**Hand-over after the customer visit: automatic laser dicing saw**

The customer makes devices on thin, brittle wafers, and blades chip the edges. They want a laser dicing saw that takes wafers from a cassette and returns them cut and clean. We expect to build 60 a year.

**The work**
- 150 mm wafers, 0.675 thick, on tape in film frames: bore 250, outside 296, flats 276, 1.2 thick.
- The cassette weighs up to 10 kg, and its top slot is 180 mm above its foot. Operators set it down 850 to 950 mm above the floor.
- At least four frames can be held back for inspection.
- Each wafer gets the customer's water-soluble resin before the cut, and is washed and dried after it. The resin needs up to 2,500 rpm.

**The cut**
- Their process is qualified at 355 nm, with at least 15 W at the source.
- Streets run both ways, at up to 500 mm/s. Each cut lies within 5 µm of its street.
- 300 mm wafers will follow. The cutting travel must suit them now; handling and holding parts may be exchanged then.

**The site**
- Clean room, 20 to 25 °C.
- Installed, with doors shut: 2,000 deep, 1,450 wide and 2,100 high at most, and no more than 2,000 kg.
- Three-phase 200 V, fused at 20 A. Air at 0.5 to 0.8 MPa, vacuum at -80 kPa, pure water at 0.2 MPa and chilled water, all in 8 mm tube. Exhaust duct 100, drain 32. Chiller and vacuum pump stand apart.

**Safety**
- Class 1 laser product to IEC 60825-1 in normal use.
- Reach to moving parts as ISO 13857 allows. Operators stand at the front while it runs.

We build machines in short series, so there will be no injection moulds or stamping dies for this one.

**Design reasoning**

## What the loads come to

- **Feed.** Table, theta motor, chuck, apron and carriages weigh about 22 kg. With 11 kg allowed for the turning screw and rotor, a 400 W servo on a 20 mm lead gives 2π × 0.9 × 1.27 N m / 0.020 m = 359 N. That is 359 / 33 = 11 m/s², so 500 mm/s is reached in 0.5² / (2 × 11) = 11 mm.
- **Cassette.** 10 kg plus about 17 kg of stage and magazine is 265 N. It acts about 250 mm in front of the rails, which makes 66 N m.
- **Lifting a frame.** Frame, tape and wafer weigh 2 N. The magnets that hold the frame on the chuck bring the pull to an estimated 27 N.
- **Light.** Handling goes on beside a live source, so the cut needs its own enclosure.

## Which things move, and where

| Choice | Taken | Rejected, and why |
|---|---|---|
| Cutting motion | Chuck feeds, indexes and turns under a lens that moves only to focus | Moving the optics: laser head 28 kg and its plate 19 kg, against 22 kg in feed, and carried above the work |
| Enclosing the beam | Steel deck over the stages, with a sliding lid | The whole cabinet as a dark room: no frame could pass to or from the open cassette during a cut |
| Chuck to spinner | Slide on a beam at 30°, with a 90 mm swinging crank | One swinging arm: the stations are 726 mm apart, so a 300 mm pad sweeps a radius of 363 + 150 = 513. The cutting head is 450 from that pivot, and the other way round leads out through the front pane |
| Machine base | Ribbed iron casting, 845 × 975 × 335 | Solid granite of that size: about 740 kg, much like the iron, but every thread needs a bonded insert |

The cassette stands at the front right, the spinner in a tower at the front left and the cutting stages behind. Services enter at the rear.

## Putting the cut on the street

Feed uses the 20 mm lead, so 500 mm/s takes 1,500 rpm. A 5 mm lead would need 6,000 rpm from a 3,000 rpm motor. Indexing is slow and must be fine: it gets the 5 mm lead and a linear scale of 0.1 µm. A direct-drive motor turns the chuck through 380°, which covers squaring the streets and the 90° turn.

Camera and lens stand 70 mm apart along the feed. When their bracket warms, that distance changes along the cut and not across it.

For 300 mm wafers the chuck must pass the beam by 150 mm each way. The shorter sides give 165 mm in feed and 160 mm in index.

The chuck has a lapped land of 160 round a 146 mm porous plate, so suction reaches to about 2 mm from a 150 mm wafer's round edge. An absorber ring 5 mm lower takes the beam, out of focus, where it overruns the land. Purge air keeps dust off the lens window, and a suction ring round the beam draws the dust away.

## Keeping light in and fingers out

The deck is 3 mm stainless. The lid must be shut before the shutter can open, and the source runs on behind the shutter during a wafer change. At the head, a collar on the deck surrounds the debris collector with 3 mm to spare.

Frames pass the front pane through a slot 20 mm high. ISO 13857 allows a reach of 120 through it, and the lid's opening begins 155 behind the pane's face. The stage sinks in a smooth well with 3 to 4 mm clearance. A safety beam behind the slot stops the elevator and closes its brake.

## Frames in, frames back

The elevator's 5 mm lead gives 1,436 N against 265 N. Its carriages are 100 mm apart on two rails, so the 66 N m puts 66 / 0.1 / 2 = 330 N on each. The 280 mm stroke reaches slots up to 201 mm above the stage, and five inspection slots below it.

A gripper pulls the frame onto two centring rails. Four 20 mm cups then lift it: 4 × 254 mm² × 0.06 N/mm² = 61 N, against 27 N.

## Wet work in the tower

The spinner table sinks 100 mm into its bowl. A 3,000 rpm servo drives it directly. Four pendulum clamps close on the frame as it spins, so they need no actuator. Separate nozzles bring resin, water and drying air.

## Pieces and how they are made

At 60 a year, laser cutting, folding and machining suit the rule against injection moulds and stamping dies.

| Pieces | Material | Process, and what it asks |
|---|---|---|
| Frame, tube 40 × 40 × 4 on 80 × 60 sills | S235 | Sawn, drilled in jigs, welded; precise seats are milled after welding |
| Base, saddle, column | GJL-300 | Cast from foam patterns, relieved, machined; raised pads limit the cutting |
| Outer covers, 1.2 mm | DC01, some 304 | Laser, folded; DC01 powder coated; corners relieved |
| Deck, lid, sills | 304 | Laser; deck and sills folded |
| Table, beds, brackets | 6061 | Milled; most left bare |
| Chuck body | 304 | Turned, milled, land lapped |
| Porous plates | Alumina | Pressed, fired, ground |
| Bowl, nozzles | 316 | Rolled, turned, bent, welded |
| Spinner shaft | 420 | Turned, hardened under its seals, ground |
| Panes | Tinted acrylic | Laser, glued |

Rails, screws, motors, cylinders, laser, optics, drives, switchgear, computer and screen are bought.

## Order of assembly

1. Weld the frame, mill its seats, coat it and fit the feet.
2. Set in the spinner, then slide in the base with stages and chuck.
3. Add elevator, centring drive, walls, deck with lid, rails and gripper.
4. Bolt on the column with its head, then the optics, then the transfer.
5. Mount electrics and services; pipe and wire.
6. Close the panes, hang covers and doors, fit the screen.

Isolating mounts and two dismounted guards travel on board. The guards lie in the transfer path and come out through the side door before the first run.

## Check against the brief

| Target | Verdict |
|---|---|
| 150 mm wafers on the given frames | Met: magazine slots 277.5 × 4 for frames 276 × 1.2, chuck land 160 |
| Cassette 10 kg, top slot at 180 | Met: stage laid out for 12 kg, which makes 284 N against the drive's 1,436 N; reach 201 |
| Set-down at 850 to 950 | Met on the levelling feet: 885; on the isolating mounts to be checked |
| Four frames held back | Met: five |
| Resin, washing, drying; 2,500 rpm | Speed met: 3,000; film and cleanness to be tested |
| 355 nm, 15 W | Met: 18 W at the source |
| 500 mm/s | Met by the drive: 1,500 of 3,000 rpm |
| 5 µm to the street | To be tested |
| Travel for 300 mm wafers | Travel met: at least 160 each way. Feed run-up is then 15 mm to the buffer, against 11 with the 150 mm chuck; 500 mm/s with a heavier one is to be tested |
| 2,000 × 1,450 × 2,100 | Met: 1,788 × 1,274 × 1,830 over door handle, drain hose, lock key, sensor box and gland; the host cable loops slightly higher over the roof |
| 2,000 kg | About 1,750 kg estimated; to be weighed |
| 200 V, 20 A | Met: drives 7.7, laser 6 and control 4 A make 17.7 A even if all fall on one phase |
| Site connections | Met: unions for 8 mm tube for air, vacuum, water and both chilled-water lines; duct 100, drain 32 |
| Clean room, 20 to 25 °C | To be tested; a fan draws drive heat down, away from the column. It blows out under the machine, and other fans face vents in the covers, so the customer must name the room's class and particles must be counted; filters at the fans may be needed |
| Class 1 | To be tested: reflected light must be measured on the first machine |
| ISO 13857 | Met for the lid's opening. Missed at the slot: the centring rails start 16 mm behind the pane's face and the gripper passes through. The safety beam stops only the elevator; it can't stop these axes too, as jaws and frames break it at every transfer. Missed also at the cassette stage, which moves within open reach; its smooth well only keeps fingers from being drawn in. Before release, a clear hood under the screen must be added to close off both, with a safety switch that stops elevator, gripper and centring rails when it is opened. The model doesn't have the hood or its switch yet. Handling then halts while a cassette is changed. The hood's room between a raised cassette and the screen, whose cable hangs there, is to be checked. Its hinge and its switch's circuit are to be worked out: the doors' circuit would stop the cut too, and the stepper drive that gripper and centring rails share with the arm has no torque-off input |

Other trade-offs: one arm carries both dirty and washed frames, which saves an axis but risks carrying dirt back. That stays open: if washed frames pick up dirt in trials, the arm needs a second set of cups or a place to rinse them. Chuck, spinner, cups and magazine must be exchanged for 300 mm wafers.

design.py (build123d, millimetres) builds the pieces and their assembly, and ends with product, the parts list, where each made piece names the folder of its shop programs. Its other words: bodies: what moves as one, the first standing still; joins: how the copies of a body hold; joints: a tree, each at 0 in the pose drawn; stops: copies that meet at the end of a range; couples: gears, screws, belts and cables; cables: drawn only; order: each copy with the way it comes from, and how far; show: about six seconds of the product at work; slings: cloth or cord fast to two bodies; yearly: how many are made in a year; spec: the ratings, loads, sizes and flows of such a product; drives: what moves each axis; tools: tool points with their payload; harnesses: wires and cables with their ends, holds and runs, cut to length. Part 1 of 11:

FILE: design.py
"""Automatic laser dicing saw for framed wafers."""

import math
from collections import defaultdict, namedtuple
from contextlib import contextmanager

from build123d import *


def grid(dx, dy, x=0, y=0):
    """The corners of a rectangle about (x, y); two points if a side is 0."""
    return sorted({(x + i * dx / 2, y + j * dy / 2) for i in BOTH for j in BOTH})


def circle(d, count, start=0):
    """Points on a bolt circle."""
    turns = [math.radians(start + 360 * k / count) for k in range(count)]
    return [(d / 2 * math.cos(a), d / 2 * math.sin(a)) for a in turns]


def row(pitch, count, x=0, y=0):
    """Points along x about (x, y)."""
    return [(x + pitch * (k - (count - 1) / 2), y) for k in range(count)]


# Cabinet: x runs from the front to the rear, y from the right side to the left.
UP, DOWN, FRONT, REAR, RIGHT, LEFT = (0, 0, 1), (0, 0, -1), (-1, 0, 0), (1, 0, 0), (0, -1, 0), (0, 1, 0)
BOTH = (-1, 1)
DEPTH, WIDTH, HEIGHT = 1550, 1200, 1800
RIGHT_Y = 20  # the lower right covers; the upper one stands proud to y = 0
SKIRT_Z = 120
DECK_Z = 880
TOWER_Y, TOWER_X = 640, 468
CABINET_X = 897
SKIN, SHEET, PANE = 1.2, 1.5, 5
SEAM = 2

# Screws: pitch, clearance hole, cap head, socket.
METRIC = {3: (0.5, 3.4, 5.5, 2.5), 4: (0.7, 4.5, 7, 3), 5: (0.8, 5.5, 8.5, 4), 6: (1, 6.6, 10, 5), 8: (1.25, 9, 13, 6), 12: (1.75, 13.5, 18, 10)}

# Frame of welded tube
TUBE, TUBE_WALL = 40, 4
TUBE_REACH = TUBE - TUBE_WALL  # screw heads pass through the near wall and bear on the far one
SILL_W, SILL_H, SILL_WALL = 60, 80, 5
FRAME_X0, FRAME_X1, FRAME_Y0, FRAME_Y1 = 35, 1530, 32, 1188
SILL_Z, FLOOR_Z, FRAME_TOP = 130, 210, 1798
LOW_RAIL_Z, DECK_RAIL_Z, BEARER_Z, MID_RAIL_Z, SHELF_RAIL_Z, TOP_RAIL_Z = 388, 805, 877, 1008, 1413, FRAME_TOP - TUBE
FRONT_RAIL_ZS = (850, 1220, 1672)
REAR_POST_X, LEFT_POST_Y, TOWER_POST_Y = FRAME_X1 - TUBE, FRAME_Y1 - TUBE, 652
INNER_X, INNER_Y = FRAME_X0 + TUBE, FRAME_Y0 + TUBE
DOOR_POST_X, LEFT_POST_X, SEAM_POST_X, LIFT_POST_X, WALL_X = 900, 805, 450, 550, 1062
LIFT_RAIL_Z, STUB_Z, BEARER_X, SPINNER_SILL_Y = 340, 900, 520, 700
LIFT_POST_Y, FRONT_BAR_T = 480, 6
SEAT_STOCK = 5  # the elevator's ties are solid bars, so much larger than the tube; their seats are milled after welding, true to the top of the left deck bearer
SHELF_Z = SHELF_RAIL_Z + TUBE
TROUGH_Z = DECK_RAIL_Z + SEAT_STOCK + 2 * TUBE  # the right deck bearer lies on the upper elevator tie, and is the floor of the push-pull's trough
FOOT_XS = (187, 680, 1370)
FOOT_D, FOOT_THREAD, FOOT_RANGE, PAD_T = 60, 20, 15, 20
BASE_BOLT_YS = (95, 1110)
REAR_RAIL_H = 70

# Covers: side, from and to along that side, bottom, top, depth of the flanges.
Cover = namedtuple("Cover", "side u0 u1 z0 z1 depth")
TRIM_Z, TOWER_FOOT_Z, STRIP_Y, STRIP_X = 847, 860, 713, 147
DOOR_Z0, DOOR_Z1 = 1233, 1674
SIDE_X, LEFT_SEAM_X, SENSOR_SEAM_X, LOW_SEAM_Z = FRAME_X0 + SEAM, 826, 283, 406
REAR_Y0, REAR_Y1 = FRAME_Y0 + SEAM, FRAME_Y1 - SEAM
FRONT_DEEP, SIDE_DEEP, REAR_DEEP = FRAME_X0, WIDTH - FRAME_Y1, DEPTH - FRAME_X1
COVERS = {
    "Front right cover": Cover("front", RIGHT_Y, TOWER_Y - 1, SKIRT_Z, TRIM_Z - 2, FRONT_DEEP),
    "Front left cover": Cover("front", TOWER_Y + SEAM, WIDTH, SKIRT_Z, TOWER_FOOT_Z - 3, FRONT_DEEP),
    "Tower lower panel": Cover("front", STRIP_Y + SEAM, WIDTH, TOWER_FOOT_Z, DOOR_Z0 - 4, FRONT_DEEP),
    "Front door": Cover("front", STRIP_Y + SEAM, WIDTH, DOOR_Z0, DOOR_Z1, FRONT_DEEP),
    "Tower top panel": Cover("front", STRIP_Y + SEAM, WIDTH, DOOR_Z1 + 4, HEIGHT, FRONT_DEEP),
    "Tower side cover": Cover("tower", STRIP_X + SEAM, TOWER_X, DECK_Z + SEAM, HEIGHT, SIDE_DEEP),
    "Right front cover": Cover("right", SIDE_X, TOWER_X, SKIRT_Z, TRIM_Z - 3, SIDE_DEEP),
    "Right lower cover": Cover("right", TOWER_X + SEAM, DEPTH, SKIRT_Z, DECK_Z, SIDE_DEEP),
    "Right upper cover": Cover("proud", CABINET_X, DEPTH, DECK_Z + 5, HEIGHT, FRAME_Y0),
    "Rear bottom cover": Cover("rear", REAR_Y0, REAR_Y1, SKIRT_Z, LOW_SEAM_Z, REAR_DEEP),
    "Rear drive cover": Cover("rear", REAR_Y0, REAR_Y1, LOW_SEAM_Z + 4, 1022, REAR_DEEP),
    "Rear laser cover": Cover("rear", REAR_Y0, REAR_Y1, 1026, 1431, REAR_DEEP),
    "Rear top cover": Cover("rear", REAR_Y0, REAR_Y1, 1435, HEIGHT, REAR_DEEP),
    "Left rear bottom cover": Cover("left", LEFT_SEAM_X + SEAM, DEPTH, SKIRT_Z, LOW_SEAM_Z, SIDE_DEEP),
    "Left rear middle cover": Cover("left", LEFT_SEAM_X + SEAM, DEPTH, LOW_SEAM_Z + 3, 1023, SIDE_DEEP),
    "Left rear top cover": Cover("left", LEFT_SEAM_X + SEAM, DEPTH, 1026, HEIGHT, SIDE_DEEP),
    "Left front bottom cover": Cover("left", SIDE_X, LEFT_SEAM_X, SKIRT_Z, LOW_SEAM_Z, SIDE_DEEP),
    "Left spinner cover": Cover("left", SIDE_X, LEFT_SEAM_X, LOW_SEAM_Z + 3, 1035, SIDE_DEEP),
    "Left window cover": Cover("left", SENSOR_SEAM_X + SEAM, LEFT_SEAM_X, 1038, 1439, SIDE_DEEP),
    "Left sensor cover": Cover("left", SIDE_X, SENSOR_SEAM_X, 1038, 1439, SIDE_DEEP),
    "Left front top cover": Cover("left", SIDE_X, LEFT_SEAM_X, 1443, HEIGHT, SIDE_DEEP),
}
SIDES = {"front": (0, FRONT), "rear": (DEPTH, REAR), "right": (RIGHT_Y, RIGHT), "proud": (0, RIGHT), "tower": (TOWER_Y, RIGHT), "left": (WIDTH, LEFT)}

# Latches: place on the cover, keeper, and the way from the latch to the tube that carries the keeper.
KEEPER_DEEP, KEEPER_W, KEEPER_T, TAB_T = 35, 30, 4, 3
KEEPER_REACH = {"Short keeper": 10, "Keeper": 20, "Long keeper": 50}
LATCHES = {
    "Front right cover": (92, 746, "Front bar", RIGHT),
    "Front left cover": (702, 749, "Short keeper", RIGHT),
    "Tower side cover": (198, 960, "Keeper", DOWN),
    "Right front cover": (440, 745, "Short keeper", REAR),
    "Right lower cover": (1440, 674, "Long keeper", REAR),
    "Right upper cover": (1440, 990, "Long keeper", REAR),
    "Rear bottom cover": (606, 355, "Rear rail", LEFT),
    "Rear drive cover": (606, 968, "Rear rail", LEFT),
    "Rear laser cover": (606, 1363, "Long keeper", UP),
    "Rear top cover": (600, 1473, "Keeper", DOWN),
    "Left rear bottom cover": (1190, 368, "Keeper", UP),
    "Left rear middle cover": (1440, 953, "Long keeper", REAR),
    "Left rear top cover": (1440, 1077, "Long keeper", REAR),
    "Left front bottom cover": (465, 368, "Keeper", UP),
    "Left spinner cover": (138, 988, "Keeper", UP),
    "Left window cover": (774, 1393, "Keeper", UP),
}
LATCH_W, LATCH_H, PADDLE_W, PADDLE_YS = 20, 34, 12, (-9, 8, 12.5)  # the paddle's foot, and its finger lip from and to
LATCH_LOCK_Y, LATCH_LOCK_D, LATCH_CAM = 1.5, 5, (6, 11, 2)  # the lock behind the paddle's slot; width, length and thickness of its cam
PAWL_W, PAWL_T, PAWL_Y, PAWL_HOOK, PAWL_HOLE, PAWL_ROOM = 5, 3, -5.35, 3.4, 12, 20  # the pawl hooks down behind its keeper, further than a cover can be lifted
HOOK_T, HOOK_H, HOOK_NOSE, HOOK_RISE, HOOK_PLAY = 5, 15, (3, 6), 2.5, 0.2  # a hanger's nose stands from and to so far off the frame, and passes through the cover's flange
SIDE_HOOKS = {  # hangers in bayonet slots of the upright flanges: edge (0 or 1) and height
    "Right lower cover": [(0, 170)], "Right upper cover": [(0, 940)], "Left rear middle cover": [(0, 460)], "Left rear top cover": [(0, 1080)], "Left spinner cover": [(1, 460)],
    "Rear drive cover": [(0, 460), (1, 460)], "Rear laser cover": [(0, 1080), (1, 1080)],
}
GUARDED = ["Right lower cover", "Right upper cover", "Rear laser cover", "Rear drive cover", "Left rear top cover", "Left rear middle cover", "Left window cover", "Left spinner cover"]
PLUNGER_D, PLUNGER_L, PLUNGER_OFF = 12, 48, 28  # each of these covers presses a switch beside its latch

# Profile rails: rail width, height, waist, hole pitch, screw, counterbore; carriage top, underside, width, length, steel block, holes along and across.
Guide = namedtuple("Guide", "wide high waist pitch screw sink top gap width length steel along across")
GUIDES = {
    15: Guide(15, 10, 12.6, 40, "M3x10", 4.5, 16, 4, 32, 42, 27, 20, 25),
    20: Guide(20, 17.5, 14.6, 60, "M5x20", 8.5, 30, 4.6, 44, 77.5, 50.5, 36, 32),
    25: Guide(23, 22, 16.6, 60, "M6x25", 9, 40, 5.5, 48, 84, 58, 35, 35),
}

# Ball screw axes: x runs from the screw's shoulder toward its free end, z from the floor of the trough
Nut = namedtuple("Nut", "body length flange flats bolts screw")
NUTS = {20: Nut(39, 47, 62, 46, grid(43.3, 25), "M5x20"), 5: Nut(36, 51, 58, 44, grid(33.2, 33.2), "M6x20")}
SCREW_D, JOURNAL_D, DRIVE_END_D = 20, 15, 12
SCREW_Z, SLIDE_Z, TROUGH_W = 28, 58, 74
BUFFER_D, BUFFER_BORE, BUFFER_L, NUT_START, NUT_FLANGE_T = 36, 26, 10, 8, 10
BRACKET_L, BRACKET_W, BRACKET_BOLTS = 36, 70, grid(20, 56)
BRACKET_X = NUT_START + NUT_FLANGE_T + BRACKET_L / 2
BED_END, MOTOR_PLATE_T = -101, 12
SERVO_SQUARE, SERVO_SPIGOT, SERVO_BOLTS, SERVO_SHAFT, SERVO_FLANGE_T = 60, 50, circle(70, 4, 45), 14, 7.5
SERVO_TORQUE, SERVO_PEAK = 1.27, 3.8
COUPLING_D, COUPLING_L, COUPLING_HUB, COUPLING_GAP = 40, 44, 14, 16
Travel = namedtuple("Travel", "lead stroke drawn")  # drawn: how far the slide stands from the motor's end; X, Y and the transfer keep 5 beyond their stations
TRAVELS = {"Y": Travel(5, 385, 5), "X": Travel(20, 560, 5), "Elevator": Travel(5, 280, 150), "Transfer": Travel(20, 640, 635),
           "Z": Travel(2, 20, 10), "Centring": Travel(2, 320, 85), "Push pull": Travel(8, 620, 618), "Arm lift": Travel(2, 80, 0)}
RAIL_LENGTHS = {"Y": 680, "X": 790, "Elevator": 470, "Transfer": 820}
HOME_SENSORS = {"Y": (1, 10), "X": (1, 20), "Elevator": (1, 12), "Transfer": (1, 12)}  # side of the trough, height
HOME_X, SENSOR_GAP, BARREL_L = 26, 0.5, {5: 20, 8: 60}
SUPPORT_BOLT_L = 50
SHOULDER_H, EYE_THREAD = 3.5, 12  # the edge against which a master rail is pressed; holes for lifting eyes
LIGHT_RAILS = ("Elevator rail", "Transfer rail", "Centring rail", "Push pull rail")
BED_W, BED_FLOOR, BED_GAUGE = 180, 12, 130
SLIDE_L, SLIDE_T, SLIDE_CARRIAGES = 160, 15, 100

# Small slides: x runs from the motor plate, z from the rail's seat
MINI_SCREW_D, MINI_SCREW_Z, MINI_TOP, MINI_BAR_T, MINI_PLATE_T, MINI_BLOCK_L = 8, 30, 46, 8, 6, 28
MINI_SENSORS, MINI_EAR = grid(37, 0, 0, -25), 24  # under the motor on the flag's side, from the screw; the plate's edge beside them
FLAG_L, FLAG_YS, FLAG_Z = 41.6, (16.1, 21), 2  # the sensor's target: a wall of the block, beside the carriage
STEPPER_SQUARE, STEPPER_L, STEPPER_SPIGOT, STEPPER_BOLTS, STEPPER_TORQUE = 42, 40, 22, grid(31, 31), 0.3  # NEMA 17

# The chuck at its loading place, and the beam's focus.
LOAD_X, LOAD_Y, CHUCK_Z = 815, 330, 910
FOCUS_X, FOCUS_Y = 1035, 720

# Base casting, about the Y screw under the loading place
BASE_Y, BASE_Z, BASE_H = 602.5, FLOOR_Z + PAD_T, 335
BASE_X0, BASE_X1, BASE_HALF = -175, 670, 487.5
BASE_WALL, BASE_TOP, BASE_RIB, BASE_RIB_XS = 28, 36, 24, (70, 305)
BAY_X, BAY_HALF = 555, 257.5  # the bay for the drives
RAIL_SEAT_Z, Y_GAUGE, Y_CARRIAGES = 600, 560, 190
PILLAR_D, PILLAR_W = 85, 220
SCALE_Y, SCALE_L = -130, 520
LUG_H, RAIL_PAD_W, CORE_HOLE = 32, 44, 90

# Saddle and table, about the X screw's shoulder
SADDLE_Z, X_FLOOR_Z, SADDLE_W, SADDLE_DECK = RAIL_SEAT_Z + GUIDES[25].top, 687, 280, 13
X_SHOULDER_Y, SADDLE_END, X_GAUGE, X_CARRIAGES, LEDGE_HALF, SADDLE_ROOF = 304, 701, 120, 130, 71, 8
TABLE_L, TABLE_W, TABLE_T, TABLE_PORT_Z = 240, 220, 20, 7
TABLE_Z = X_FLOOR_Z + SLIDE_Z
THETA_D, THETA_H, THETA_FACE, THETA_BORE, THETA_SPIGOT = 150, 100, 110, 35, (44, 2)  # the spigot centres it on the vacuum stem
APRON_L, APRON_W, APRON_DEEP, APRON_Z, APRON_POSTS = 365, 280, 70, 862, grid(205, 205)
BELLOWS_Y0, BELLOWS_Y1, BELLOWS_FOLDS, BELLOWS_FOLD = 130, 1090, 16, 22
STRIP_H, STRIP_T, CUFF_T = 16, 3, 0.5
STEM_D, STEM_BORE, STEM_FOOT, STEM_HEAD = 12, 5, 9, 10  # the vacuum's way through the theta motor
PILOT_D, PILOT_L, PILOT_PLAY, PILOT_SEAL = 18, 4, 0.03, (23, 1.5)  # centres a chuck; the recess of its O-ring

# Drag chains: inside and outside width and height, bend radius, link pitch, the axis that each serves
Chain = namedtuple("Chain", "clear_w clear_h wide high radius pitch axis")
CHAINS = {"X chain": Chain(25, 15, 32, 20, 48, 25, "X"), "Y chain": Chain(37, 18, 48, 23, 48, 31, "Y"), "Transfer chain": Chain(25, 12, 32, 17, 38, 20, "Transfer")}
CHAIN_END, CHAIN_SPARE, CHAIN_GAP, CHAIN_BOLTS, CHAIN_ARM_T, CHAIN_EARS = 30, 15, 1, grid(0, 16), 2, (-10, 6)
X_CHAIN_AT, Y_CHAIN_AT = (129, 45), (-60, 715)  # the moving ends, from the chuck's axis
TRANSFER_CHAIN_AT, TRAY_YS, TRAY_BOLT_Z = (150, -25), (130, 730), 1388  # across the beam, and from the slide's middle

# Plugs: width, height, depth in the socket, length outside it. Cables: kind, diameter, plug, and each core's net, colour and amps
PLUGS = {"Mini-Fit 2x2": (9.6, 9.6, 9, 11), "Mini-Fit 2x3": (13.8, 9.6, 9, 11), "Micro-Fit 2x2": (6.9, 6.9, 6, 8), "Micro-Fit 2x3": (9.9, 6.9, 6, 8), "Micro-Fit 2x4": (12.9, 6.9, 6, 8),
         "JST XH 4": (12.3, 5.7, 5, 3), "JST VH 2": (7.9, 8.5, 7, 5.5), "JST VH 3": (11.8, 8.5, 7, 5.5),
         "RJ45": (13.5, 13, 13, 22), "D-sub 15": (39.4, 15, 6, 34), "D-sub 25": (53.2, 15, 6, 34), "C13": (25, 17, 17, 44)}
CONTACTS = {"RJ45": [(0, 5, 9, 3.2)], "D-sub 15": [(0, 0, 24.7, 7.9)], "D-sub 25": [(0, 0, 38.4, 7.9)], "C13": [(-7, -2, 2, 4), (0, 2, 2, 4), (7, -2, 2, 4)]}  # x, y, width and height, in the socket
Lead = namedtuple("Lead", "kind d plug cores")
PHASES = [("U", "red", 2.8), ("V", "white", 2.8), ("W", "blue", 2.8), ("PE", "green-yellow", 0)]
POWER = Lead("4x0.5 screened robot cable", 6.2, "Mini-Fit 2x3", PHASES)  # motors, mains and 24 V each have a housing of their own
POWER_AND_BRAKE = Lead("6x0.5 screened cable", 7.2, "Mini-Fit 2x3", PHASES + [("BK+", "yellow", 0.3), ("BK-", "black", 0.3)])
ENCODER = Lead("4x0.14 screened robot cable", 4.4, "Micro-Fit 2x3", [("5V", "red", 0.2), ("0V", "black", 0.2), ("PS+", "blue", 0.02), ("PS-", "white", 0.02)])  # fits no 24 V socket
COILS = Lead("4x0.25 robot cable", 4.8, "JST XH 4", [("A+", "black", 2), ("A-", "green", 2), ("B+", "red", 2), ("B-", "blue", 2)])
SENSOR = Lead("3x0.14 robot cable", 3, "Micro-Fit 2x2", [("24V", "brown", 0.1), ("0V", "blue", 0.1), ("OUT", "black", 0.02)])
TWIN = Lead("2x0.25 cable", 3.6, "Micro-Fit 2x2", [("+", "brown", 0.2), ("-", "blue", 0.2)])
QUAD = Lead("4x0.25 cable", 4.4, "Micro-Fit 2x2", [(pin, colour, 0.05) for pin, colour in zip("1234", ("brown", "white", "blue", "black"))])
SEXTET = Lead("6x0.14 cable", 4.8, "Micro-Fit 2x3", [(pin, colour, 0.2) for pin, colour in zip("123456", ("brown", "white", "blue", "black", "grey", "pink"))])
TORQUE_OFF = Lead("4x0.25 cable", 4.4, "Micro-Fit 2x4", [("24V", "brown", 0.1), ("0V", "blue", 0.1), ("STO1", "black", 0.02), ("STO2", "white", 0.02)])
SENDER = TORQUE_OFF._replace(kind=TWIN.kind, d=TWIN.d, cores=TORQUE_OFF.cores[:2])
BUS = Lead("Cat6 flex cable", 4, "RJ45", [])
HOST_BUS = BUS._replace(kind="black Cat6 flex cable")
CHILLER_BUS = HOST_BUS._replace(d=8)
DRIVE_FEED = Lead("4x1.25 cable", 7.6, "Mini-Fit 2x2", [("L1", "brown", 7.7), ("L2", "black", 7.7), ("L3", "grey", 7.7), ("PE", "green-yellow", 0)])
STEPPER_FEED = Lead("3x1 cable", 6, "JST VH 3", [("24V", "brown", 6), ("0V", "blue", 8.3), ("LOGIC", "black", 2.3)])
LOGIC_FEED = Lead("2x0.5 cable", 5, "JST VH 2", [("0V", "blue", 1.9), ("LOGIC", "brown", 1.9)])
CORD = Lead("3x1.25 cable", 7, "C13", [("L1", "brown", 6), ("L2", "black", 6), ("PE", "green-yellow", 0)])
UMBILICAL = Lead("6x1 screened cable", 9, "Mini-Fit 2x3", [("LD+", "red", 7), ("LD-", "black", 7), ("QS+", "white", 1), ("QS-", "blue", 1), ("NTC", "yellow", 0.01), ("PE", "green-yellow", 0)])
CORE_COLOURS = "white brown green yellow grey pink blue red black violet orange".split()
VALVE_COILS = {"chuck vacuum": 2, "purge": 1, "lid": 2, "spinner lift": 2, "gripper": 1, "chuck release": 1, "tank air": 1, "drying air": 1, "cups": 2, "spinner vacuum": 2, "resin": 1, "water": 1}
VALVE_NETS = [*[f"{valve} {coil}" for valve, coils in VALVE_COILS.items() for coil in "AB"[:coils]], "PS1", "PS2", "PS3", "DUMPED", "24V", "0V"]  # a line for each of 17 coils
VALVE_LINES = Lead("25x0.14 cable", 7.7, "D-sub 25", [(net, CORE_COLOURS[k % 11], 0.4) for k, net in enumerate(VALVE_NETS)])
VIDEO = Lead("8x0.14 screened cable", 5.4, "D-sub 15", [(net, colour, 1.3 if net in ("24V", "0V") else 0.02) for net, colour in zip(["24V", "0V", "R", "G", "B", "SYNC", "TX", "RX"], CORE_COLOURS)])
WIRE_DS = {"4 mm2": 4, "1.5 mm2": 2.8, "AWG16": 2.5, "0.75 mm2": 2.2, "AWG22": 1.5}
TIE_BAR_Z, TIE_BAR_H, WALL_GROMMET, ARM_GROMMET, GROMMET_HOLE = 636, 20, (400, 1270), (-35, 1205), 20

# Push-in fittings with an M5 stud, by tube: hexagon, body, height of an elbow's axis, reach to the collar
PushIn = namedtuple("PushIn", "hexagon body axis reach")
PUSH_IN = {4: PushIn(8, 10, 10, 18), 6: PushIn(10, 12, 13, 21)}
PORT_D, PORT_L, ORIFICE = 5, 4, 2.5

# Chuck for 150 wafers on 200 film frames.
CHUCK_D, LAND_D, POROUS_D, POROUS_T, CHUCK_T, CHUCK_FLANGE = 212, 160, 146, 5, 15, 7
CHUCK_BASE_D, CHUCK_BASE_T, ABSORBER_T, PLENUM_D = 200, 30, 3, 12
ROD_D, ROD_GAUGE, ROD_ROOT, ROD_REACH, ROD_DROP = 8, 60, 75, 183, 24
SEAT_R, SEAT_L, SEAT_W, SEAT_TOP, SEAT_PLATE_T = 133, 88, 26, 21, 2.5
MAGNET_D, MAGNET_T = 15, 3  # hold the steel frame down, and the hatch shut

# Cassette stage on its elevator
STAGE_X, STAGE_Z, STAGE_L, STAGE_W, STAGE_T = 250, 885, 408, 488, 10  # its skirt runs 3 to 4 clear of the well
STAGE_WINDOW = (-201, -137, -180, 175)
STAGE_HOLES = [(-190, -191), (-180, -207), (-115, -232), (35, -232)]  # for the stops of other cassettes
WELL_X, WELL_Z, WELL_TOP, WELL_SLOPE, WELL_LEDGE, WELL_TABS = STAGE_X + STAGE_L / 2 + 4, 730, 866, 20, 24, (140, 360)  # the smooth well in which the stage sinks
CASSETTE_PINS = [(-60, -80), (60, 80)]  # holes for the pins of a cassette's base, from the axis of its frames
ELEVATOR_Z, GUSSET_T, MAGAZINE_H, MAGAZINE_FLOOR, MAGAZINE_X, SKIRT_H = 420, 10, 77, 8, 40, 140
GUSSET_BOLTS = grid(50, BED_GAUGE, -46)  # from behind the slide plate into the gussets' milled edges, so that the stage's moment pulls along them
FRAME_D, FRAME_FLATS, FRAME_BORE, FRAME_T, TAPE_T = 296, 276, 250, 1.2, 0.1  # film frame 200
WAFER_D, WAFER_T, WAFER_FLAT = 150, 0.675, 57.5  # wafer 150
SLOT_SPAN, SLOT_DEEP, SLOT_H, SLOT_PITCH, SLOT_Z, SLOTS, COMB_L, COMB_T = 277.5, 6, 4, 10, 18, 5, 280, 18  # frame slots 200

# Centring rails: x from the cabinet's front, the walls from the chuck's axis.
RAIL_X0, RAIL_X1, RAIL_WALL, RAIL_LEDGE, RAIL_W, RAIL_H, RAILS_CLOSE = 484, 932, 113, 6, 16, 12, 7
CENTRING_X, YOKE_Y, YOKE_L, YOKE_W, CARRIER_Z, CARRIER_T = 570, 75, 96, 40, 927, 3
CENTRING_Z = DECK_RAIL_Z + TUBE + SHEET + MINI_BAR_T
TRAP_HALF, TRAP_LIP, TRAP_GAP = 51, 12, 1.5  # the light trap under the yokes' slots; its lip laps the shut lid, so far under the carriers
COVER_SLOT = (-29, -157)

# Deck of the laser room, with the lid over the loading opening and the push-pull.
ROOM_Z, ROOM_T, ROOM_X0, ROOM_X1 = BEARER_Z + TUBE + 3, 3, 623, 1398
OPENING_HALF, LID_STROKE, LID_L, LID_Y0, LID_Y1 = 194, 384, 388, 130, 538
LID_GUIDE = [(-5, 0), (7, 0), (7, 5), (-5, 5), (-5, 3), (0.5, 3), (0.5, 1), (-5, 1)]
LID_CYLINDER_Y, LID_CYLINDER_L, LID_HITCH = 559, 484, 323  # the cylinder lies behind the wall, and takes the lid so far from its front edge
SWITCH_D, SWITCH_L, SWITCH_DEEP, SWITCH_OUT, LID_SWITCH_Z = 4, 22, 1.5, 6, 5  # cylinder switches in round slots
PUSH_X, PUSH_Y, PUSH_ARM_T, HAND_X, HAND_RISE, HAND_W = 1195, 98, 6, 45, 13, 102
DECK_EDGE, TROUGH_WALL, DECK_EDGE_XS = PUSH_Y + 18, 9, (612, 1025)  # the push-pull's bar has a wall that carries the deck's right edge
PUSH_COVER, PUSH_COVER_ZS = (522, 1192, 92), (937, 963)  # from and to, and its free edge; bottom and top
HOSE_LANE, HOSE_LOOP_X, ARM_TIE = PUSH_Y - 18.5, 496, (20, 19)  # the gripper's hose rolls in a loop beside the slide
JAW_REACH, JAW_T, JAW_DROP, JAW_STROKE, JAW_LEAD = 94, 4, 21.5, 5, (5, 2.5)  # only the jaws pass the port; the fixed one lies 0.5 under the rails' ledges
PORT_BEAM, PORT_BEAM_YS, EYE_W, EYE_H, EYE_STEM = (480, 938), (95, 592), 12, 28, (8, 0.5, 12)  # the safety beam behind the port: x and z, its ends; head and stem of its sensor
RIB_YS, RIB_H, RIB_Y, DECK_TONGUE = (170, 1050), 22, 606, (492, LOAD_Y + OPENING_HALF, 638)  # the deck's folded rear edge, and the line of its spine behind the jog; its tongue lies on the front sill
SPINE_W, SPINE_T, SPINE_Y, SPINE_XS, SPINE_BOLT_XS = 20, 12, 556, (615, 861, 1388), (720, 739)  # the bar along the opening's far edge: its front end, its jog round the cylinder, its rear end
DECK_GAP = [(BEARER_X, 665), (573, 665), (573, 700), (680, 700), (680, 714), (BEARER_X, 714)]  # the stepped edge toward the spinner
TONGUE_HOLE = (540, 570)
HEAD_HOLE, HEAD_COLLAR = (FOCUS_X - 29, FOCUS_X + 37, FOCUS_Y - 33, FOCUS_Y + 90), (8, 12)  # round the collector; the collar's wall and height
LID_FLAG = 30  # the bracket carries the magnet of the switch that lets the shutter open only while the lid is shut
VIEW_PANE, VIEW_STEP, VIEW_BARS, VIEW_BAR_W = (700, 970, 640, 1080), (785, 710), (805, 885, 985), 12  # the window's stepped corner, and its glazing bars
FAR_POST, FAR_POST_T, FAR_POST_SLOT = (763, 803, 925, 1280), 20, (6, 6)  # slotted upright beside the spinner's liner
DECK_TIES = [(1150, 760), (1150, 1080)]  # bridges for cable ties
FRAME_SENSOR = Pos(WELL_X, LOAD_Y + 40, WELL_TOP) * Rot(0, -WELL_SLOPE, 0) * Pos(12, 0)  # leans toward the slot at rail height, and sees a frame 20 out, 10 before it would foul

# Column, head and optics
NOSE_X, ARM_Z, COLUMN_TOP, COLUMN_WALL, COLUMN_ROOF, COLUMN_FOOT = 1130, 985, 1130, 20, 25, 30
COLUMN_BOLTS, COLUMN_TOE = [(-16, -60), (-38, 60)], 5  # in each foot, from its rear edge; its toe bears against an edge of the base
Z_AXIS_Z, Z_BAR_T, CAMERA_OFFSET, HEAD_PLATE_T = 1072, 15, 70, 8
HOLDER_Z, HOLDER_T, LENS_D, SCOPE_D, COLLECTOR_Z, COLLECTOR_H = 1015, 30, 30, 25, 925, 36
SUCTION_TUBE, SUCTION_PORT, SUCTION_BEND, SUCTION_OUT, SUCTION_UP, PURGE_Z = 20, (20, 14), 40, 70, 75, 28
COLLECTOR_HALF, COLLECTOR_SOLE, COLLAR_GAP, LENS_POCKET = (26, 30), 3.5, 3, (20.5, 17)  # its sole fills the light collar; its walls rise round the lens
MOUTH_D, MOUTH_H, PURGE_NOZZLE, PURGE_ROOM = 30, 21.5, (12, 8), (20, 24)  # the suction ring; the nozzle inside it, and its bore; diameter and floor of the room under the window
COLLECTOR_BOLTS = [(22, 19.5), (-22, 30)]  # from the front: one under the purge bore, one over the suction stub
SUCTION_WAY = [(0, 0, 0), (0, SUCTION_OUT, 0), (0, SUCTION_OUT, SUCTION_UP)]
DEBRIS_HOSE_D, HOSE_CUFF_D, HOSE_CUFF_ON, HOSE_CUFF_OUT = 25, 29, 18, 10  # a cuff reaches so far over its stub, and beyond it
OPTICS_T, BEAM_HEIGHT, MIRROR_D = 20, 65, 25.4
LASER_X, RETURN_X, TURN_Y = 365, 165, 310  # the beam's way, from the focus
LASER_L, LASER_W, LASER_Y = 813, 127, -175
BENCH, BEAM_TONGUE = (NOSE_X - FOCUS_X, 448, -598, 365), 25
BENCH_BOLTS = [(120, -570), (265, -570), (112, 285), (430, 285)]
BEAM_TUBE, BEAM_TUBE_L, FOLD_HALF, LENS_SLEEVE = (16, 14), 80, 24, 57  # tubes shut the beam in from the cover to the lens, in whose sleeve the lower one slides
WINDOW_SEAT, LINES_NOTCH = 3, (-110, 15, 95)  # the lens window's thickness; the opening for the laser's lines
OPTICS_COVER_H, COOLANT_PORTS, COOLANT_PORT_L = 170, [(-30, 30), (-30, 60)], 24

# Transfer: x lies across the beam toward the rear, y along it from the chuck.
BEAM_ANGLE, SPINNER_REACH, CRANK, CARRY_SWING = 30, 720, 90, 150
BEAM_OFFSET, BEARER_W, BEARER_T, BEARER_SPAN = 135, 100, 12, (-370, 860)
HANGER_T, HANGER_Z, LIFT_Y, LIFT_Z, SWING_Z = 10, 1046, 50, 1176, 1030
SUCTION_D, SUCTION_T, SUCTION_Z, CUP_CIRCLE = 300, 4, 1002, 273
PAD_LOBE, PAD_SLOT, PAD_SLOTS = [(115, -85), (182, 0, 25), (115, 85)], (44, 5), grid(0, 40, 126)
ARM_COVER_DEEP, ARM_COVER_BACK, ARM_COVER_R, ARM_COVER_ZS = 82, 12, 30, (-20, 160)  # before the hanger's back and behind it; the round corners; bottom and top
CUP_D, CUP_H = 20, 18  # bellows cups on the frame's 23 band: 61 N at -60 kPa against 27 N of magnets and weight, and bellows that give 9
ARM_DOWN = SUCTION_Z - CUP_H - CHUCK_Z - TAPE_T - FRAME_T  # sets the cups on a frame that lies on the chuck or on the raised spinner
SWING_L, SWING_FLANGE, SWING_BOLTS, SWING_PILOT, SWING_SEAL = 62, 30, circle(21, 3), 2, (12.4, 1.2)  # the geared wrist: its output flange sits in the crank, on an O-ring
SWING_SENSOR_X, CRANK_W, CRANK_HUB, CRANK_T, CRANK_PORT_Z, BARB_Z, BARB_L = -27, 22, 36, 8, 5.5, 6, 9
HOOD_X, HOOD_Y0, HOOD_Y1, HOOD_Z0, HOOD_Z1 = 18, -304, 346, 1335, 1555
FASCIA_Y0, FASCIA_Y1, FASCIA_Z0, FASCIA_Z1 = -345, 800, 1230, 1324
HOOD_STUD_YS, HOOD_STUD_Z = (-20, 320, 400, 770), 1385

BOWL_D, BOWL_Z, BOWL_TOP, BOWL_FLOOR_T, COLLAR_D = 440, 720, 912, 4, 114.3
SPLASH_BORE, SPLASH_T, SPLASH_SPIGOT, DRIP_RIM = 330, 6, 4, (2, 20)  # the ring over the bowl; the rim round the floor holds 3.8 litres
SPIN_SQUARE, SPIN_L, SPIN_SPIGOT, SPIN_BOLTS, SPIN_FLANGE_T, SPIN_TORQUE, SPIN_PEAK = 90, 180, 70, circle(100, 4, 45), 10, 2.39, 7.2
TABLE_WEB, TABLE_SPOKE, HUB_BORE, HUB_FLOOR, HUB_BOLTS, HUB_SPIGOT = 4, 22, 19, 7, circle(11, 3), (100, 3)
HUB_RELIEF = 0.25  # the spigot only centres the table, which bears on the skirt's face
SPINNER_TABLE_D, SPINNER_TABLE_T, SKIRT_D, SKIRT_DEEP, SPINNER_STROKE = 270, 18, 190, 40, 100
SPINNER_FLOOR_HALF, SPINNER_FLOOR_T, LIFT_PLATE_Z, LIFT_PLATE_T, CYLINDER_L, CYLINDER_CIRCLE, LEG_CIRCLE = 225, 10, 675, 12, 144, 180, 400
SPINDLE_Z, BEARING_ZS, BEARING_W, BEARING_BORE, BEARING_D = 721, (750, 840), 12, 20, 42  # 6004
SEAL_ZS, SEAL_BORE, SEAL_D, SEAL_W, CIRCLIP_T = (775, 827), 25, 35, 7, 1.75  # the vacuum room lies between the seals
HOUSING_D, HOUSING_FLANGE, HOUSING_BOLTS, SPINDLE_PORT_Z = 70, (102, 16), circle(88, 3), 800
SPINDLE_HOSE_R, LIFT_PORTS = SPIN_SQUARE / 2 + 4, (-136, -116)
LIFT_SWITCHES = [(-10, -122), (10, -22)]  # across the cylinder and along it: table up, table down
CLAMP_R, CLAMP_T, CLAMP_SWING, CLAMP_PIN, FORK_D, FORK_THREAD, FORK_SHANK, FORK_SLOT = 145, 4, 20, 3, 14, 8, 12, 4.7
NOZZLES = {"water nozzle": 30, "air nozzle": 150, "resin nozzle": 270}
NOZZLE_R, NOZZLE_Z, NOZZLE_SWING, NOZZLE_D, NOZZLE_BORE, NOZZLE_BEND, NOZZLE_DROP, NOZZLE_SOCKET = 193, 860, 60, 6, 4, 15, 30, 12
STEM_Z, STEM_TOP, STEM_FLANGE, STEM_BODY, STEM_NECK = 660, 745, (54, 2.5), 32, 28  # the housing of a nozzle's post
POST_D, POST_Z, POST_H, POST_PORT, POST_SEAL = 20, 664, 86, 33, 70
PARK_TURN, PARK_Z, PARK_FLAT = -165, 20, 2.5  # a sensor in the housing sees the post's round only while it is parked, and else its flat
NOZZLE_WAY = [(0, 0, POST_Z + POST_H - NOZZLE_SOCKET - NOZZLE_Z), (0, 0, 0), (NOZZLE_R, 0, 0), (NOZZLE_R, 0, -NOZZLE_DROP)]
DRAIN_R, DRAIN_D, HOSE_D, DRAIN_Z, DRAIN_FALL = 200, 32, 35, 540, 1.5  # the hose falls by so many degrees to the rear
EXHAUST_D, STUB_WALL, STUB_L, STUB_RISE, STUB_MITRE, EXHAUST_RISE = 50, 1.5, 45, 30, 30, 50  # the stub leaves by the bowl's wall, so high over its floor

BEAM = Pos(LOAD_X, LOAD_Y) * Rot(0, 0, BEAM_ANGLE)
SPINNER = Pos((BEAM * Pos(-CRANK, SPINNER_REACH)).position)

# Electrics and services: length, width and height of each case
CASES = {"Servo drive": (160, 45, 125), "Stepper drive": (200, 100, 45), "Laser supply": (330, 440, 133), "Computer": (330, 300, 130), "Line filter": (160, 60, 70), "Valve manifold": (200, 70, 55)}
LASER_SUPPLY_AT, FILTER_AT, COMPUTER_AT, BOARD_AT, EARTH_AT = (1280, 920), (1372, 172), (685, 880), (1398, 430), (1310, FRAME_Y0 + TUBE / 2)
BREAKER_W, BREAKER_H, BREAKER_T, BREAKER_DEEP, BREAKER_SHAFT = 75, 130, 68, 110, 12
DRIVE_PLATE_Z, DRIVE_PLATE_H, PLATE_T = 775, 320, 4
POWER_SHELF, COMPUTER_SHELF = (WALL_X + 2, 1510, INNER_Y + 2, LEFT_POST_Y - 2), (480, 890, TOWER_POST_Y + 4, FRAME_Y1 - 4)
FAN_SQUARE, FAN_T, FAN_BOLTS = 120, 25, grid(105, 105)[::3]
PLENUM_X, VACUUM_INLET = 1480, (-125, 70)
HOSE_RUN, HOSE_BEND, HOSE_DROOP, DRAIN_BORE = 1170, 140, 70, DRAIN_D - 0.3
PIPE_CLIP_OUT, PIPE_CLIP_FOOT = 31.5, 6  # carries the drain hose in the middle of its run
MANIFOLD_PITCH, MANIFOLD_GAUGE, MANIFOLD_VALVES, COLLAR_L = 18, 44, 10, 6
WIDE_OUTLETS, NARROW_OUTLETS = [(0, -1), (6, 1), (7, 1)], [(1, -1), (2, -1), (2, 1), (3, -1), (3, 1), (4, 1), (8, -1), (9, -1)]  # valve and row, for 6 and 4 tube; the rest are blank
PURGE_VALVE, LIFT_VALVE, DUMP_H = 1, 3, 34
INLETS, INLET_Z = {"coolant return": 438, "coolant feed": 464, "air": 490, "water": 516}, 423
METER_YS, VALVE_YS, METER_Z, METER_L, VALVE_L, METER_OUT, METER_KNOB = (770, 807), (890, 945), 704, 110, 44, 15, -41
NEEDLE_D, NEEDLE_L = 8, 9  # the locked screw that sets a liquid valve's flow
TANK_AT, TANK_H, TANK_PORTS, TANK_VALVE = (-150, -125), 275, grid(0, 30), 6
RISER_AT, DUCT_Z, DUCT_BEND, DUCT_WALL = (112, 730), 1690, 60, 2  # the bowl's exhaust hose
TIE_HOLE, TIE_PITCH = 5, 14  # two holes take a cable tie
CAP_STUBS, DEBRIS_HOLE = [(0, 16), (0, -30)], (1200, 655)
DRAUGHT_AT, DRAUGHT_D, DRAUGHT_L, DRAUGHT_STUD = (-33, -23), 30, 24, (5, 0.8, 4.5)  # the switch that proves the exhaust's suction; thread, pitch and length of its stud

# Switchgear on a top-hat rail (EN 60715, 35 x 7.5) between slotted ducts: each unit's length, width, height and poles
Unit = namedtuple("Unit", "length width height poles")
RAIL_UNITS = {"Contactor": Unit(78, 45, 86, 4), "Drive breaker": Unit(85, 54, 72, 3), "Two-pole breaker": Unit(85, 36, 72, 2), "Mains terminals": Unit(60, 72, 48, 12),
              "Power supply": Unit(110, 60, 128, 10), "Circuit protector": Unit(90, 48, 80, 6), "Safety relay": Unit(100, 44, 115, 8)}
RAIL_ORDER = ["Contactor", "Contactor", "Drive breaker", "Two-pole breaker", "Two-pole breaker", "Mains terminals", "Power supply", "Circuit protector", "Safety relay"]
HAT_W, HAT_H, HAT_CROWN, HAT_T, HAT_L, HAT_AT, UNIT_GAP, TERMINAL_ZS = 35, 7.5, 27, 1, 460, (1205, 368), 2, (24, 44, 64)
WAY_W, WAY_H, WAY_WALL, WAY_PITCH, WAY_SLOT, WAY_GAUGE, WAY_L, WAY_Y = 40, 60, 1.5, 12.5, 6, 210, 510, 345
LONG_WAYS = {-1: "Long duct-1", 1: "Long duct-2"}
SHELF_HOLES = {"drives": (1350, 660), "laser": (1400, 630), "right": (1470, 270), "rear": (1428, 590), "left": (1432, 622)}
WALL_HOLES = {"control": (672, 1475), "mains": (672, 1505), "data": (880, 1340), "guards": (1110, 1485)}
UPPER_HOLES = ("control", "mains", "guards")
EARTH_COLLAR, RING_ROOM = 6, 2.4
FRAME_EARTHS = [(1240, EARTH_AT[1]), (1400, LEFT_POST_Y + TUBE / 2)]  # the supply's own stud, and one for the covers at the rear left
COVER_EARTHS = {"Rear top cover": (240, 1740), "Right upper cover": (1130, 1620), "Rear drive cover": (1105, 780), "Left rear top cover": (1250, 1200)}  # studs on the covers beside mains parts

# Interlock board: each socket's place and nets. Two channels run from the safety relay through both stops and the key, two more through both doors and eight covers
BOARD_L, BOARD_W, BOARD_T, BOARD_STANDOFF = 280, 100, 1.6, 8
BOARD_PITCH, BOARD_ROWS = 26, 70
BOARD_HOLES = grid(6 * BOARD_PITCH, BOARD_W - 10)  # in from the ends, so that no socket is far from a standoff
BOARD_NETS = {
    "J1": ["24V", "0V"],  # supply
    "J2": ["S11", "CH1A", "S21", "CH2A", "24VF", "0V"],  # front stop, lamp
    "J3": ["S31", "G1A", "S41", "G2A", "UNLOCK", "0V", ""],  # front door's guard lock
    "J4": ["G1A", "G1B", "G2A", "G2B"],  # side door
    "J5": ["CH1B", "S12", "CH2B", "S22"],  # rear stop
    "J6": ["24VF", "0V", "24VF", "0V", "24VF", "0V", ""],  # fans
    "J13": ["CH1A", "CH1B", "CH2A", "CH2B", "S33", "S34"],  # key switch: off, on, and sprung to start
    "J14": ["G1B", "G1C", "G2B", "G2C", "G1C", "G1D", "G2C", "G2D"],  # right covers
    "J15": ["G1D", "G1E", "G2D", "G2E", "G1E", "G1F", "G2E", "G2F"],  # rear covers
    "J16": ["G1F", "G1G", "G2F", "G2G", "G1G", "G1H", "G2G", "G2H"],  # left rear covers
    "J7": ["COIL1", "0V", "S33", "EDM1", "COIL2", "0V", "S33", "EDM2"],  # each contactor's coil and mirror contact
    "J8": ["S11", "S12", "S21", "S22", "S31", "S32", "S41", "S42"],  # safety relay's inputs
    "J9": ["COIL1", "COIL2", "SAFE", "UNLOCK"],  # safety relay's outputs
    "J18": ["24VF", "0V", "S33", "S34", "EDM1", "EDM2", ""],  # safety relay's supply, start and feedback
    "J10": ["PERMIT", "SAFE", "0V", "BLADE"],  # computer
    "J19": ["SAFE", "0V", "SAFE", "0V"],  # dump valve; the coils of the manifold and the liquid valves
    "J17": ["G1H", "G1J", "G2H", "G2J", "G1J", "S32", "G2J", "S42"],  # covers of the spinner
    "J11": ["SHUTTER", "0V", "ILK1", "ILK3", "24VF", "BLADE"],  # shutter: its shut blade bridges the lid's contact in the laser's interlock, and tells the computer
    "J12": ["ILK1", "ILK2"],  # laser supply's interlock, by way of the exhaust's switch
    "J20": ["SAFE", "SHUT", "ILK1", "ILK3"],  # lid: one contact feeds the shutter's relay, the other lies in the laser's interlock
}
# By its JST series or an empty pole, each socket that carries 0 V takes no other socket's plug
BOARD_SERIES = dict.fromkeys(BOARD_NETS, "XH") | dict.fromkeys(("J1", "J2", "J3", "J7", "J19"), "XA") | dict.fromkeys(("J10", "J11", "J18"), "EH")
MATED_H = {"XH": 10, "XA": 10, "EH": 8}
BOARD_SOCKETS = dict(zip(BOARD_NETS, [p for side in BOTH for p in row(BOARD_PITCH, len(BOARD_NETS) // 2, 0, side * BOARD_ROWS / 2)]))

# Openings and fittings in the covers: from, to, bottom, top, or the middle.
VENT_L, VENT_W, VENT_PITCH, VENT_STEP, VENT_ROWS, VENT_Z, HIGH_VENT_Z = 35, 4.5, 51, 10.3, 15, 1535, 1678
BAY_FAN = (LOAD_X + BAY_X + VENT_Z - SHELF_Z - PLATE_T, 620, 470)  # draws the drives' heat down, away from the column, and out under the machine
VENTS = {"Rear top cover": (790, 1008), "Left rear top cover": (1028, 1372), "Left front top cover": (270, 475, 680), "Right upper cover": (1282,)}
WINDOWS = {"Tower side cover": (212, 358, 1022, 1240), "Left window cover": (345, 515, 1095, 1240), "Front door": (790, 1110, 1292, 1545)}
WINDOW_LAP, WINDOW_T = 8, 3
DOOR_FRAME, DOOR_FRAME_T = (735, 1165, 1247, 1585), 12
HANDLE_Z, HANDLE_OUT, HANDLE_H = 1602, 55, 24
STATUS_LENS, LENS_T, LENS_EDGE = (722, 935, 1686, 1777), 8, 4
LENS_FLUTE, LENS_FLUTE_YS = (196, 4, 0.8), range(-36, 37, 6)  # a flute's length, width and depth
LAMP_BAR, LAMP_BOLTS = (170, 20, 36), grid(180, 0)  # length, depth and height of the lamp behind the lens
HATCH, HATCH_WINDOW = (726, 1130, 625, 805), (752, 825, 645, 762)
HATCH_MAGNETS = grid(150, 158)[::3]
GUARD_DEEP, GUARD_SLOT, GUARD_HOLE = 12, 16, 32  # the fixed guard behind the hatch
BUTTON_Y, LAMP_Z, KEY_Z, STOP_Z, BUTTON_HOLE = 680, 1670, 1615, 1547, 22.3

RECESS, RECESS_DEEP = (88, 388, 1465, 1676), 20
BREAKER_AT, REAR_STOP_AT, DUCT_AT, DUCT_D = (146, 1605), (325, 1535), (598, 1657), 100
VACUUM_PORT, HOSE_NOTCH, CABLE_NOTCH = (465, 525, 1697, 1784), (1102, 1190, 513, 567), (426, 528, 400, 432)  # both notches are open to the edge: the cover comes off with the lines in place
PULL_YS, PULL_Z, PULL_L, PULL_H = (357, 857), 890, 70, 37
SENSOR_BOX = (205, 1196)
GLAND_AT = (1350, 150)
BOSS_D = 12
BOSSES = {  # covers without a latch are screwed from inside the frame
    "Left sensor cover": [(55, 1100, "Tower post"), (55, 1380, "Tower post"), (238, 1426, "Left front tie")],
    "Left front top cover": [(55, 1530, "Tower post"), (816, 1530, "Door post"), (430, 1778, "Left top tie")],
    "Tower lower panel": [(760, 870, "Front tie"), (1100, 870, "Front tie"), (1168, 1190, "Tower post")],
    "Tower top panel": [(760, 1692, "Front tie"), (1100, 1692, "Front tie"), (950, 1778, "Front top tie")],
}
TRIM_W, FRONT_TRIM_W = 60, FRAME_X0 + FRONT_BAR_T
FRONT_HINGE_YS, FRONT_HINGE_IN = (800, 1100), 6
GUARD_LOCK, GUARD_LOCK_Y, TONGUE = (75, 32, 16), 960, (14, 2, 22)  # length, depth and height of the lock; width, thickness and reach of its tongue
STILE_YS, STILE_W, STILE_ZS = (775, 1125), 10, (6, 340)  # bars in the front door; heights from its hinge
STAY_Z, STAY_X, STAY_T, STAY_END = 300, 38, 1.5, 12  # a stay's screw on the stile and its fold under the frame, from the hinge

# Transfer room.
PANE_Z, BAR_W, BAR_L, TOWER_BAR_L = 960, 15, 30, 24
SIDE_DOOR, DOOR_GAP = (530, 868, PANE_Z, 1660), 1.5
SIDE_HINGE_ZS, SIDE_HINGE_OUT, SIDE_HINGE_XS = (1036, 1595), 4, (-19, 10)
NUT_PLATE_W, NUT_PLATE_H, NUT_PLATE_T = 12, 32, 4  # behind the panes, for the screws of each hinge leaf
DOOR_PULL, DOOR_LOCK = (558, 726, 966, 998), (545, 982)
LOCK_D, LOCK_L, BARREL_D, CAM_L, CAM_W, CAM_T, SILL_HOLE_X = 16, 10, 11, 27, 12, 3, 665
PORT_Y0, PORT_Y1, PORT_H, HAND_NOTCH_Z = 112, 548, 20, 986  # the port passes a frame but no hand: ISO 13857 gives a slot of 20 a reach of 120
WALL_Z0, WALL_LAP_Z0, WALL_LAP_Z1 = 924, 1383, 1399
HEAD_COVER, HEAD_COVER_DEEP = (505, 830, 962, 1262), 64
HEAD_LIP = 16  # two screws through it hold the cover to the wall
HEAD_NOTCH, HEAD_RIM = (575, 795, 881, 1040), 7  # its edges are folded outward
LINERS = {"Spinner liner": (560, 762, 1001, 1161), "Left liner": (847, 1057, 925, 1443)}

# Screen on its arm.
BRACKET_AT, BRACKET_H, BRACKET_PITCH, PIVOT_OUT, SCREEN_ARM_Z = (105, 1405), 170, 132, 30, 1402
BACKING_W, BACKING_T = 50, SIDE_DEEP - SKIN  # the bracket is screwed through the skin into this pad of the frame
SCREEN_ARM_L, SCREEN_ARM_H, SCREEN_ARM_TURN, SCREEN_TURN, SCREEN_TILT = 135, 40, -48, -37, 8
TILT_AT, TILT_EYE, TILT_PIN, TILT_RANGE = (24, 52), 20, 8, (-8, 8)  # the level pivot behind the screen, from the swivel
TILT_NOSE = 13.4  # the swivel's tongue, from the pivot: its two corners stop the tilt on the screen's back
SCREEN_W, SCREEN_H, SCREEN_T, SCREEN_OUT, GLASS_W, GLASS_H = 380, 330, 56, 44, 338, 270

# What lies on the stage until the machine is set up: its isolating mounts, the resin siphon and the supply plug; the code reader lies on the trim beside it.
SIPHON_AT, SIPHON_TURN, SIPHON_L, SIPHON_D, SIPHON_CAP_D, SIPHON_NECK, SIPHON_TUBES = (404, 372), -96, 280, 10, 60, 24, grid(16, 0)
SIPHON_RIBS, SIPHON_RIB_D = 12, 6
PLUG_AT, PLUG_D = (436, 250), 36
MOUNTS, MOUNT_D, MOUNT_H = [(169, 257, 26), (215, 505, 40), (286, 378, 85), (385, 497, 25)], 138, 52
WHEEL_D, WHEEL_T, WHEEL_ARMS, WHEEL_ARM_W, WHEEL_SPAN = 72, 16, 4, 22, 118
READER_AT, READER_GRIP, READER_HEAD, READER_RISE = (300, 609), (130, 34, 44), (78, 54, 46), 52  # length, width and thickness; the head's angle to the grip

# Two guards of the laser head lie dismounted behind the chuck for shipping
FLAP_AT, FLAP_W = (689, 550), 110  # the near end of its leg's foot, on the deck's spine
FLAP_LEAF, FLAP_LEAF_X, FLAP_LEAF_TILT, FLAP_RIM = 196, 75, 42, 12  # its length, and its foot behind the leg's
FLAP_LEG, FLAP_LEG_ROOT, FLAP_LEG_TILT = 142, 32, 57
FLAP_CHEEK, FLAP_HEEL, FLAP_HEEL_BEND = [(-81, 151, 3), (-177, 87, 3)], (-140, -43), 60  # corners from the leg's foot; the heel slants down to the deck
FLAP_STOPS = [(34, 24), (62, 80)]  # two long screws in the leg: up it and across it
BOX_AT, BOX_T, BOX_W, BOX_H, BOX_DEEP, BOX_TAPER = (850, 450), 3, 78, 82, 42, 12  # the foot of its slanted wall, on the left rail
BOX_LEAN, BOX_WALL, BOX_HORN, BOX_PORT_D, BOX_PORT = 24, (124, 108), 18, 42, (24, 52)  # the slanted wall's height and depth; the port, up the wall and along it
BOX_FITTINGS, BOX_SCREW = [(-31, 54), (-58, 36)], (82, 20)
LIFT_OUT, LIFT_OUT_WAYS = 1080, {"flap": (0.07, -1, 0.21), "duct box": (-0.2, -1, 0.21)}

# Lines outside the covers, as they lie before the machine is connected.
SUPPLY_CABLE = [(1305, 150, 1815), (900, 135, 1812), (560, 127, 1812), (484, 165, 1818), (450, 237, 1775), (450, 278, 1661), (445, 312, 1502), (346, 300, 1121), (307, 300, 1024)]
SUPPLY_COIL = [(275, 270, 935), (240, 170, 897), (207, 49, 893), (258, -26, 893), (351, -31, 893), (425, 29, 893), (438, 151, 899), (*PLUG_AT, STAGE_Z + PLUG_D / 2)]
ROOF_GROMMET, CORD_HANGS_AT, CORD_PLUG_Z = (956, 965), (452, 262, 1400), 1190
CORD_PLUG_AT = (*CORD_HANGS_AT[:2], CORD_PLUG_Z)
CHILLER_CORD = [(1565, 14, 1310), (1565, 14, 1690), (1545, 40, 1812), (1400, 230, 1804), (900, 200, 1804), (560, 180, 1806), (490, 215, 1822), (452, 245, 1805), (452, 278, 1700), CORD_HANGS_AT]
HOST_CABLE = [(490, 185, 1820), (456, 205, 1808), (460, 245, 1700), (463, 235, 1400), (465, 198, 1240)]
HOST_BIGHT = [(465, 198, 1080), (465, 103, 1030), (462, 30, 960), (440, 20, 890), (385, 70, 882)]
HOST_COIL, HOST_TIP = [(280, 70, 884), (280, -12, 895), (378, -12, 895), (378, 60, 886)], [(315, 60, 882), (296, 54, 882)]
SCREEN_CABLE, SCREEN_NOTCH = [(262, 560, 1190), (250, 600, 1040), (235, 612, 930), (200, 626, 892), (150, 629, 900)], (80, 135, 872)
PROBE_AT = (240, 1080, 6)  # the leak sensor's tip on the floor
HANK_ZS = (570, 1000, 1310, 1690)  # the chiller's lines are gathered at the rear corner at these heights
CHILLER_HOSES = {  # the place in the hank, the way to it, and the loose end
    "coolant feed": (40, [(1590, 464, 423), (1600, 250, 315), (1590, 70, 335)], [(1575, 55, 1230), (1585, 190, 1295), (1580, 311, 1200), (1580, 377, 1100)]),
    "coolant return": (52, [(1578, 438, 423), (1586, 260, 335), (1578, 85, 355)], [(1587, 68, 1200), (1597, 180, 1262), (1584, 290, 1170), (1586, 305, 1030)]),
}
CHILLER_CABLE = [(1440, 330, 160), (1440, 170, 100), (1560, 140, 60), (1610, 50, 110), (1580, 26, 330)]


# ---- Features, and the lists that the layout fills -----------------------------------------------------------------

CUT = Mode.SUBTRACT
ACROSS = {"x": Plane.YZ, "y": Plane.ZX, "-y": Plane.XZ, "z": Plane.XY}  # sketches along x lie in (y, z), along y in (z, x), along -y in (x, z)


def block(x0, x1, y0, y1, z0, z1, mode=Mode.ADD, r=0):
    """A rectangular pad or pocket between two heights, with upright corners of radius r."""
    with BuildSketch(Plane.XY.offset(z0)) as outline:
        with Locations(((x0 + x1) / 2, (y0 + y1) / 2)):
            if r:
                RectangleRounded(abs(x1 - x0), abs(y1 - y0), r)
            else:
                Rectangle(abs(x1 - x0), abs(y1 - y0))
    extrude(outline.sketch, amount=z1 - z0, mode=mode)


def rounds(d, start, end, at=((0, 0),), axis="z", mode=Mode.ADD, bore=0):
    """Round bosses, tubes or holes along an axis."""
    with BuildSketch(ACROSS[axis].offset(start)) as outline:
        with Locations(*map(tuple, at)):
            Circle(d / 2)
            if bore:
                Circle(bore / 2, mode=CUT)
    extrude(outline.sketch, amount=end - start, mode=mode)
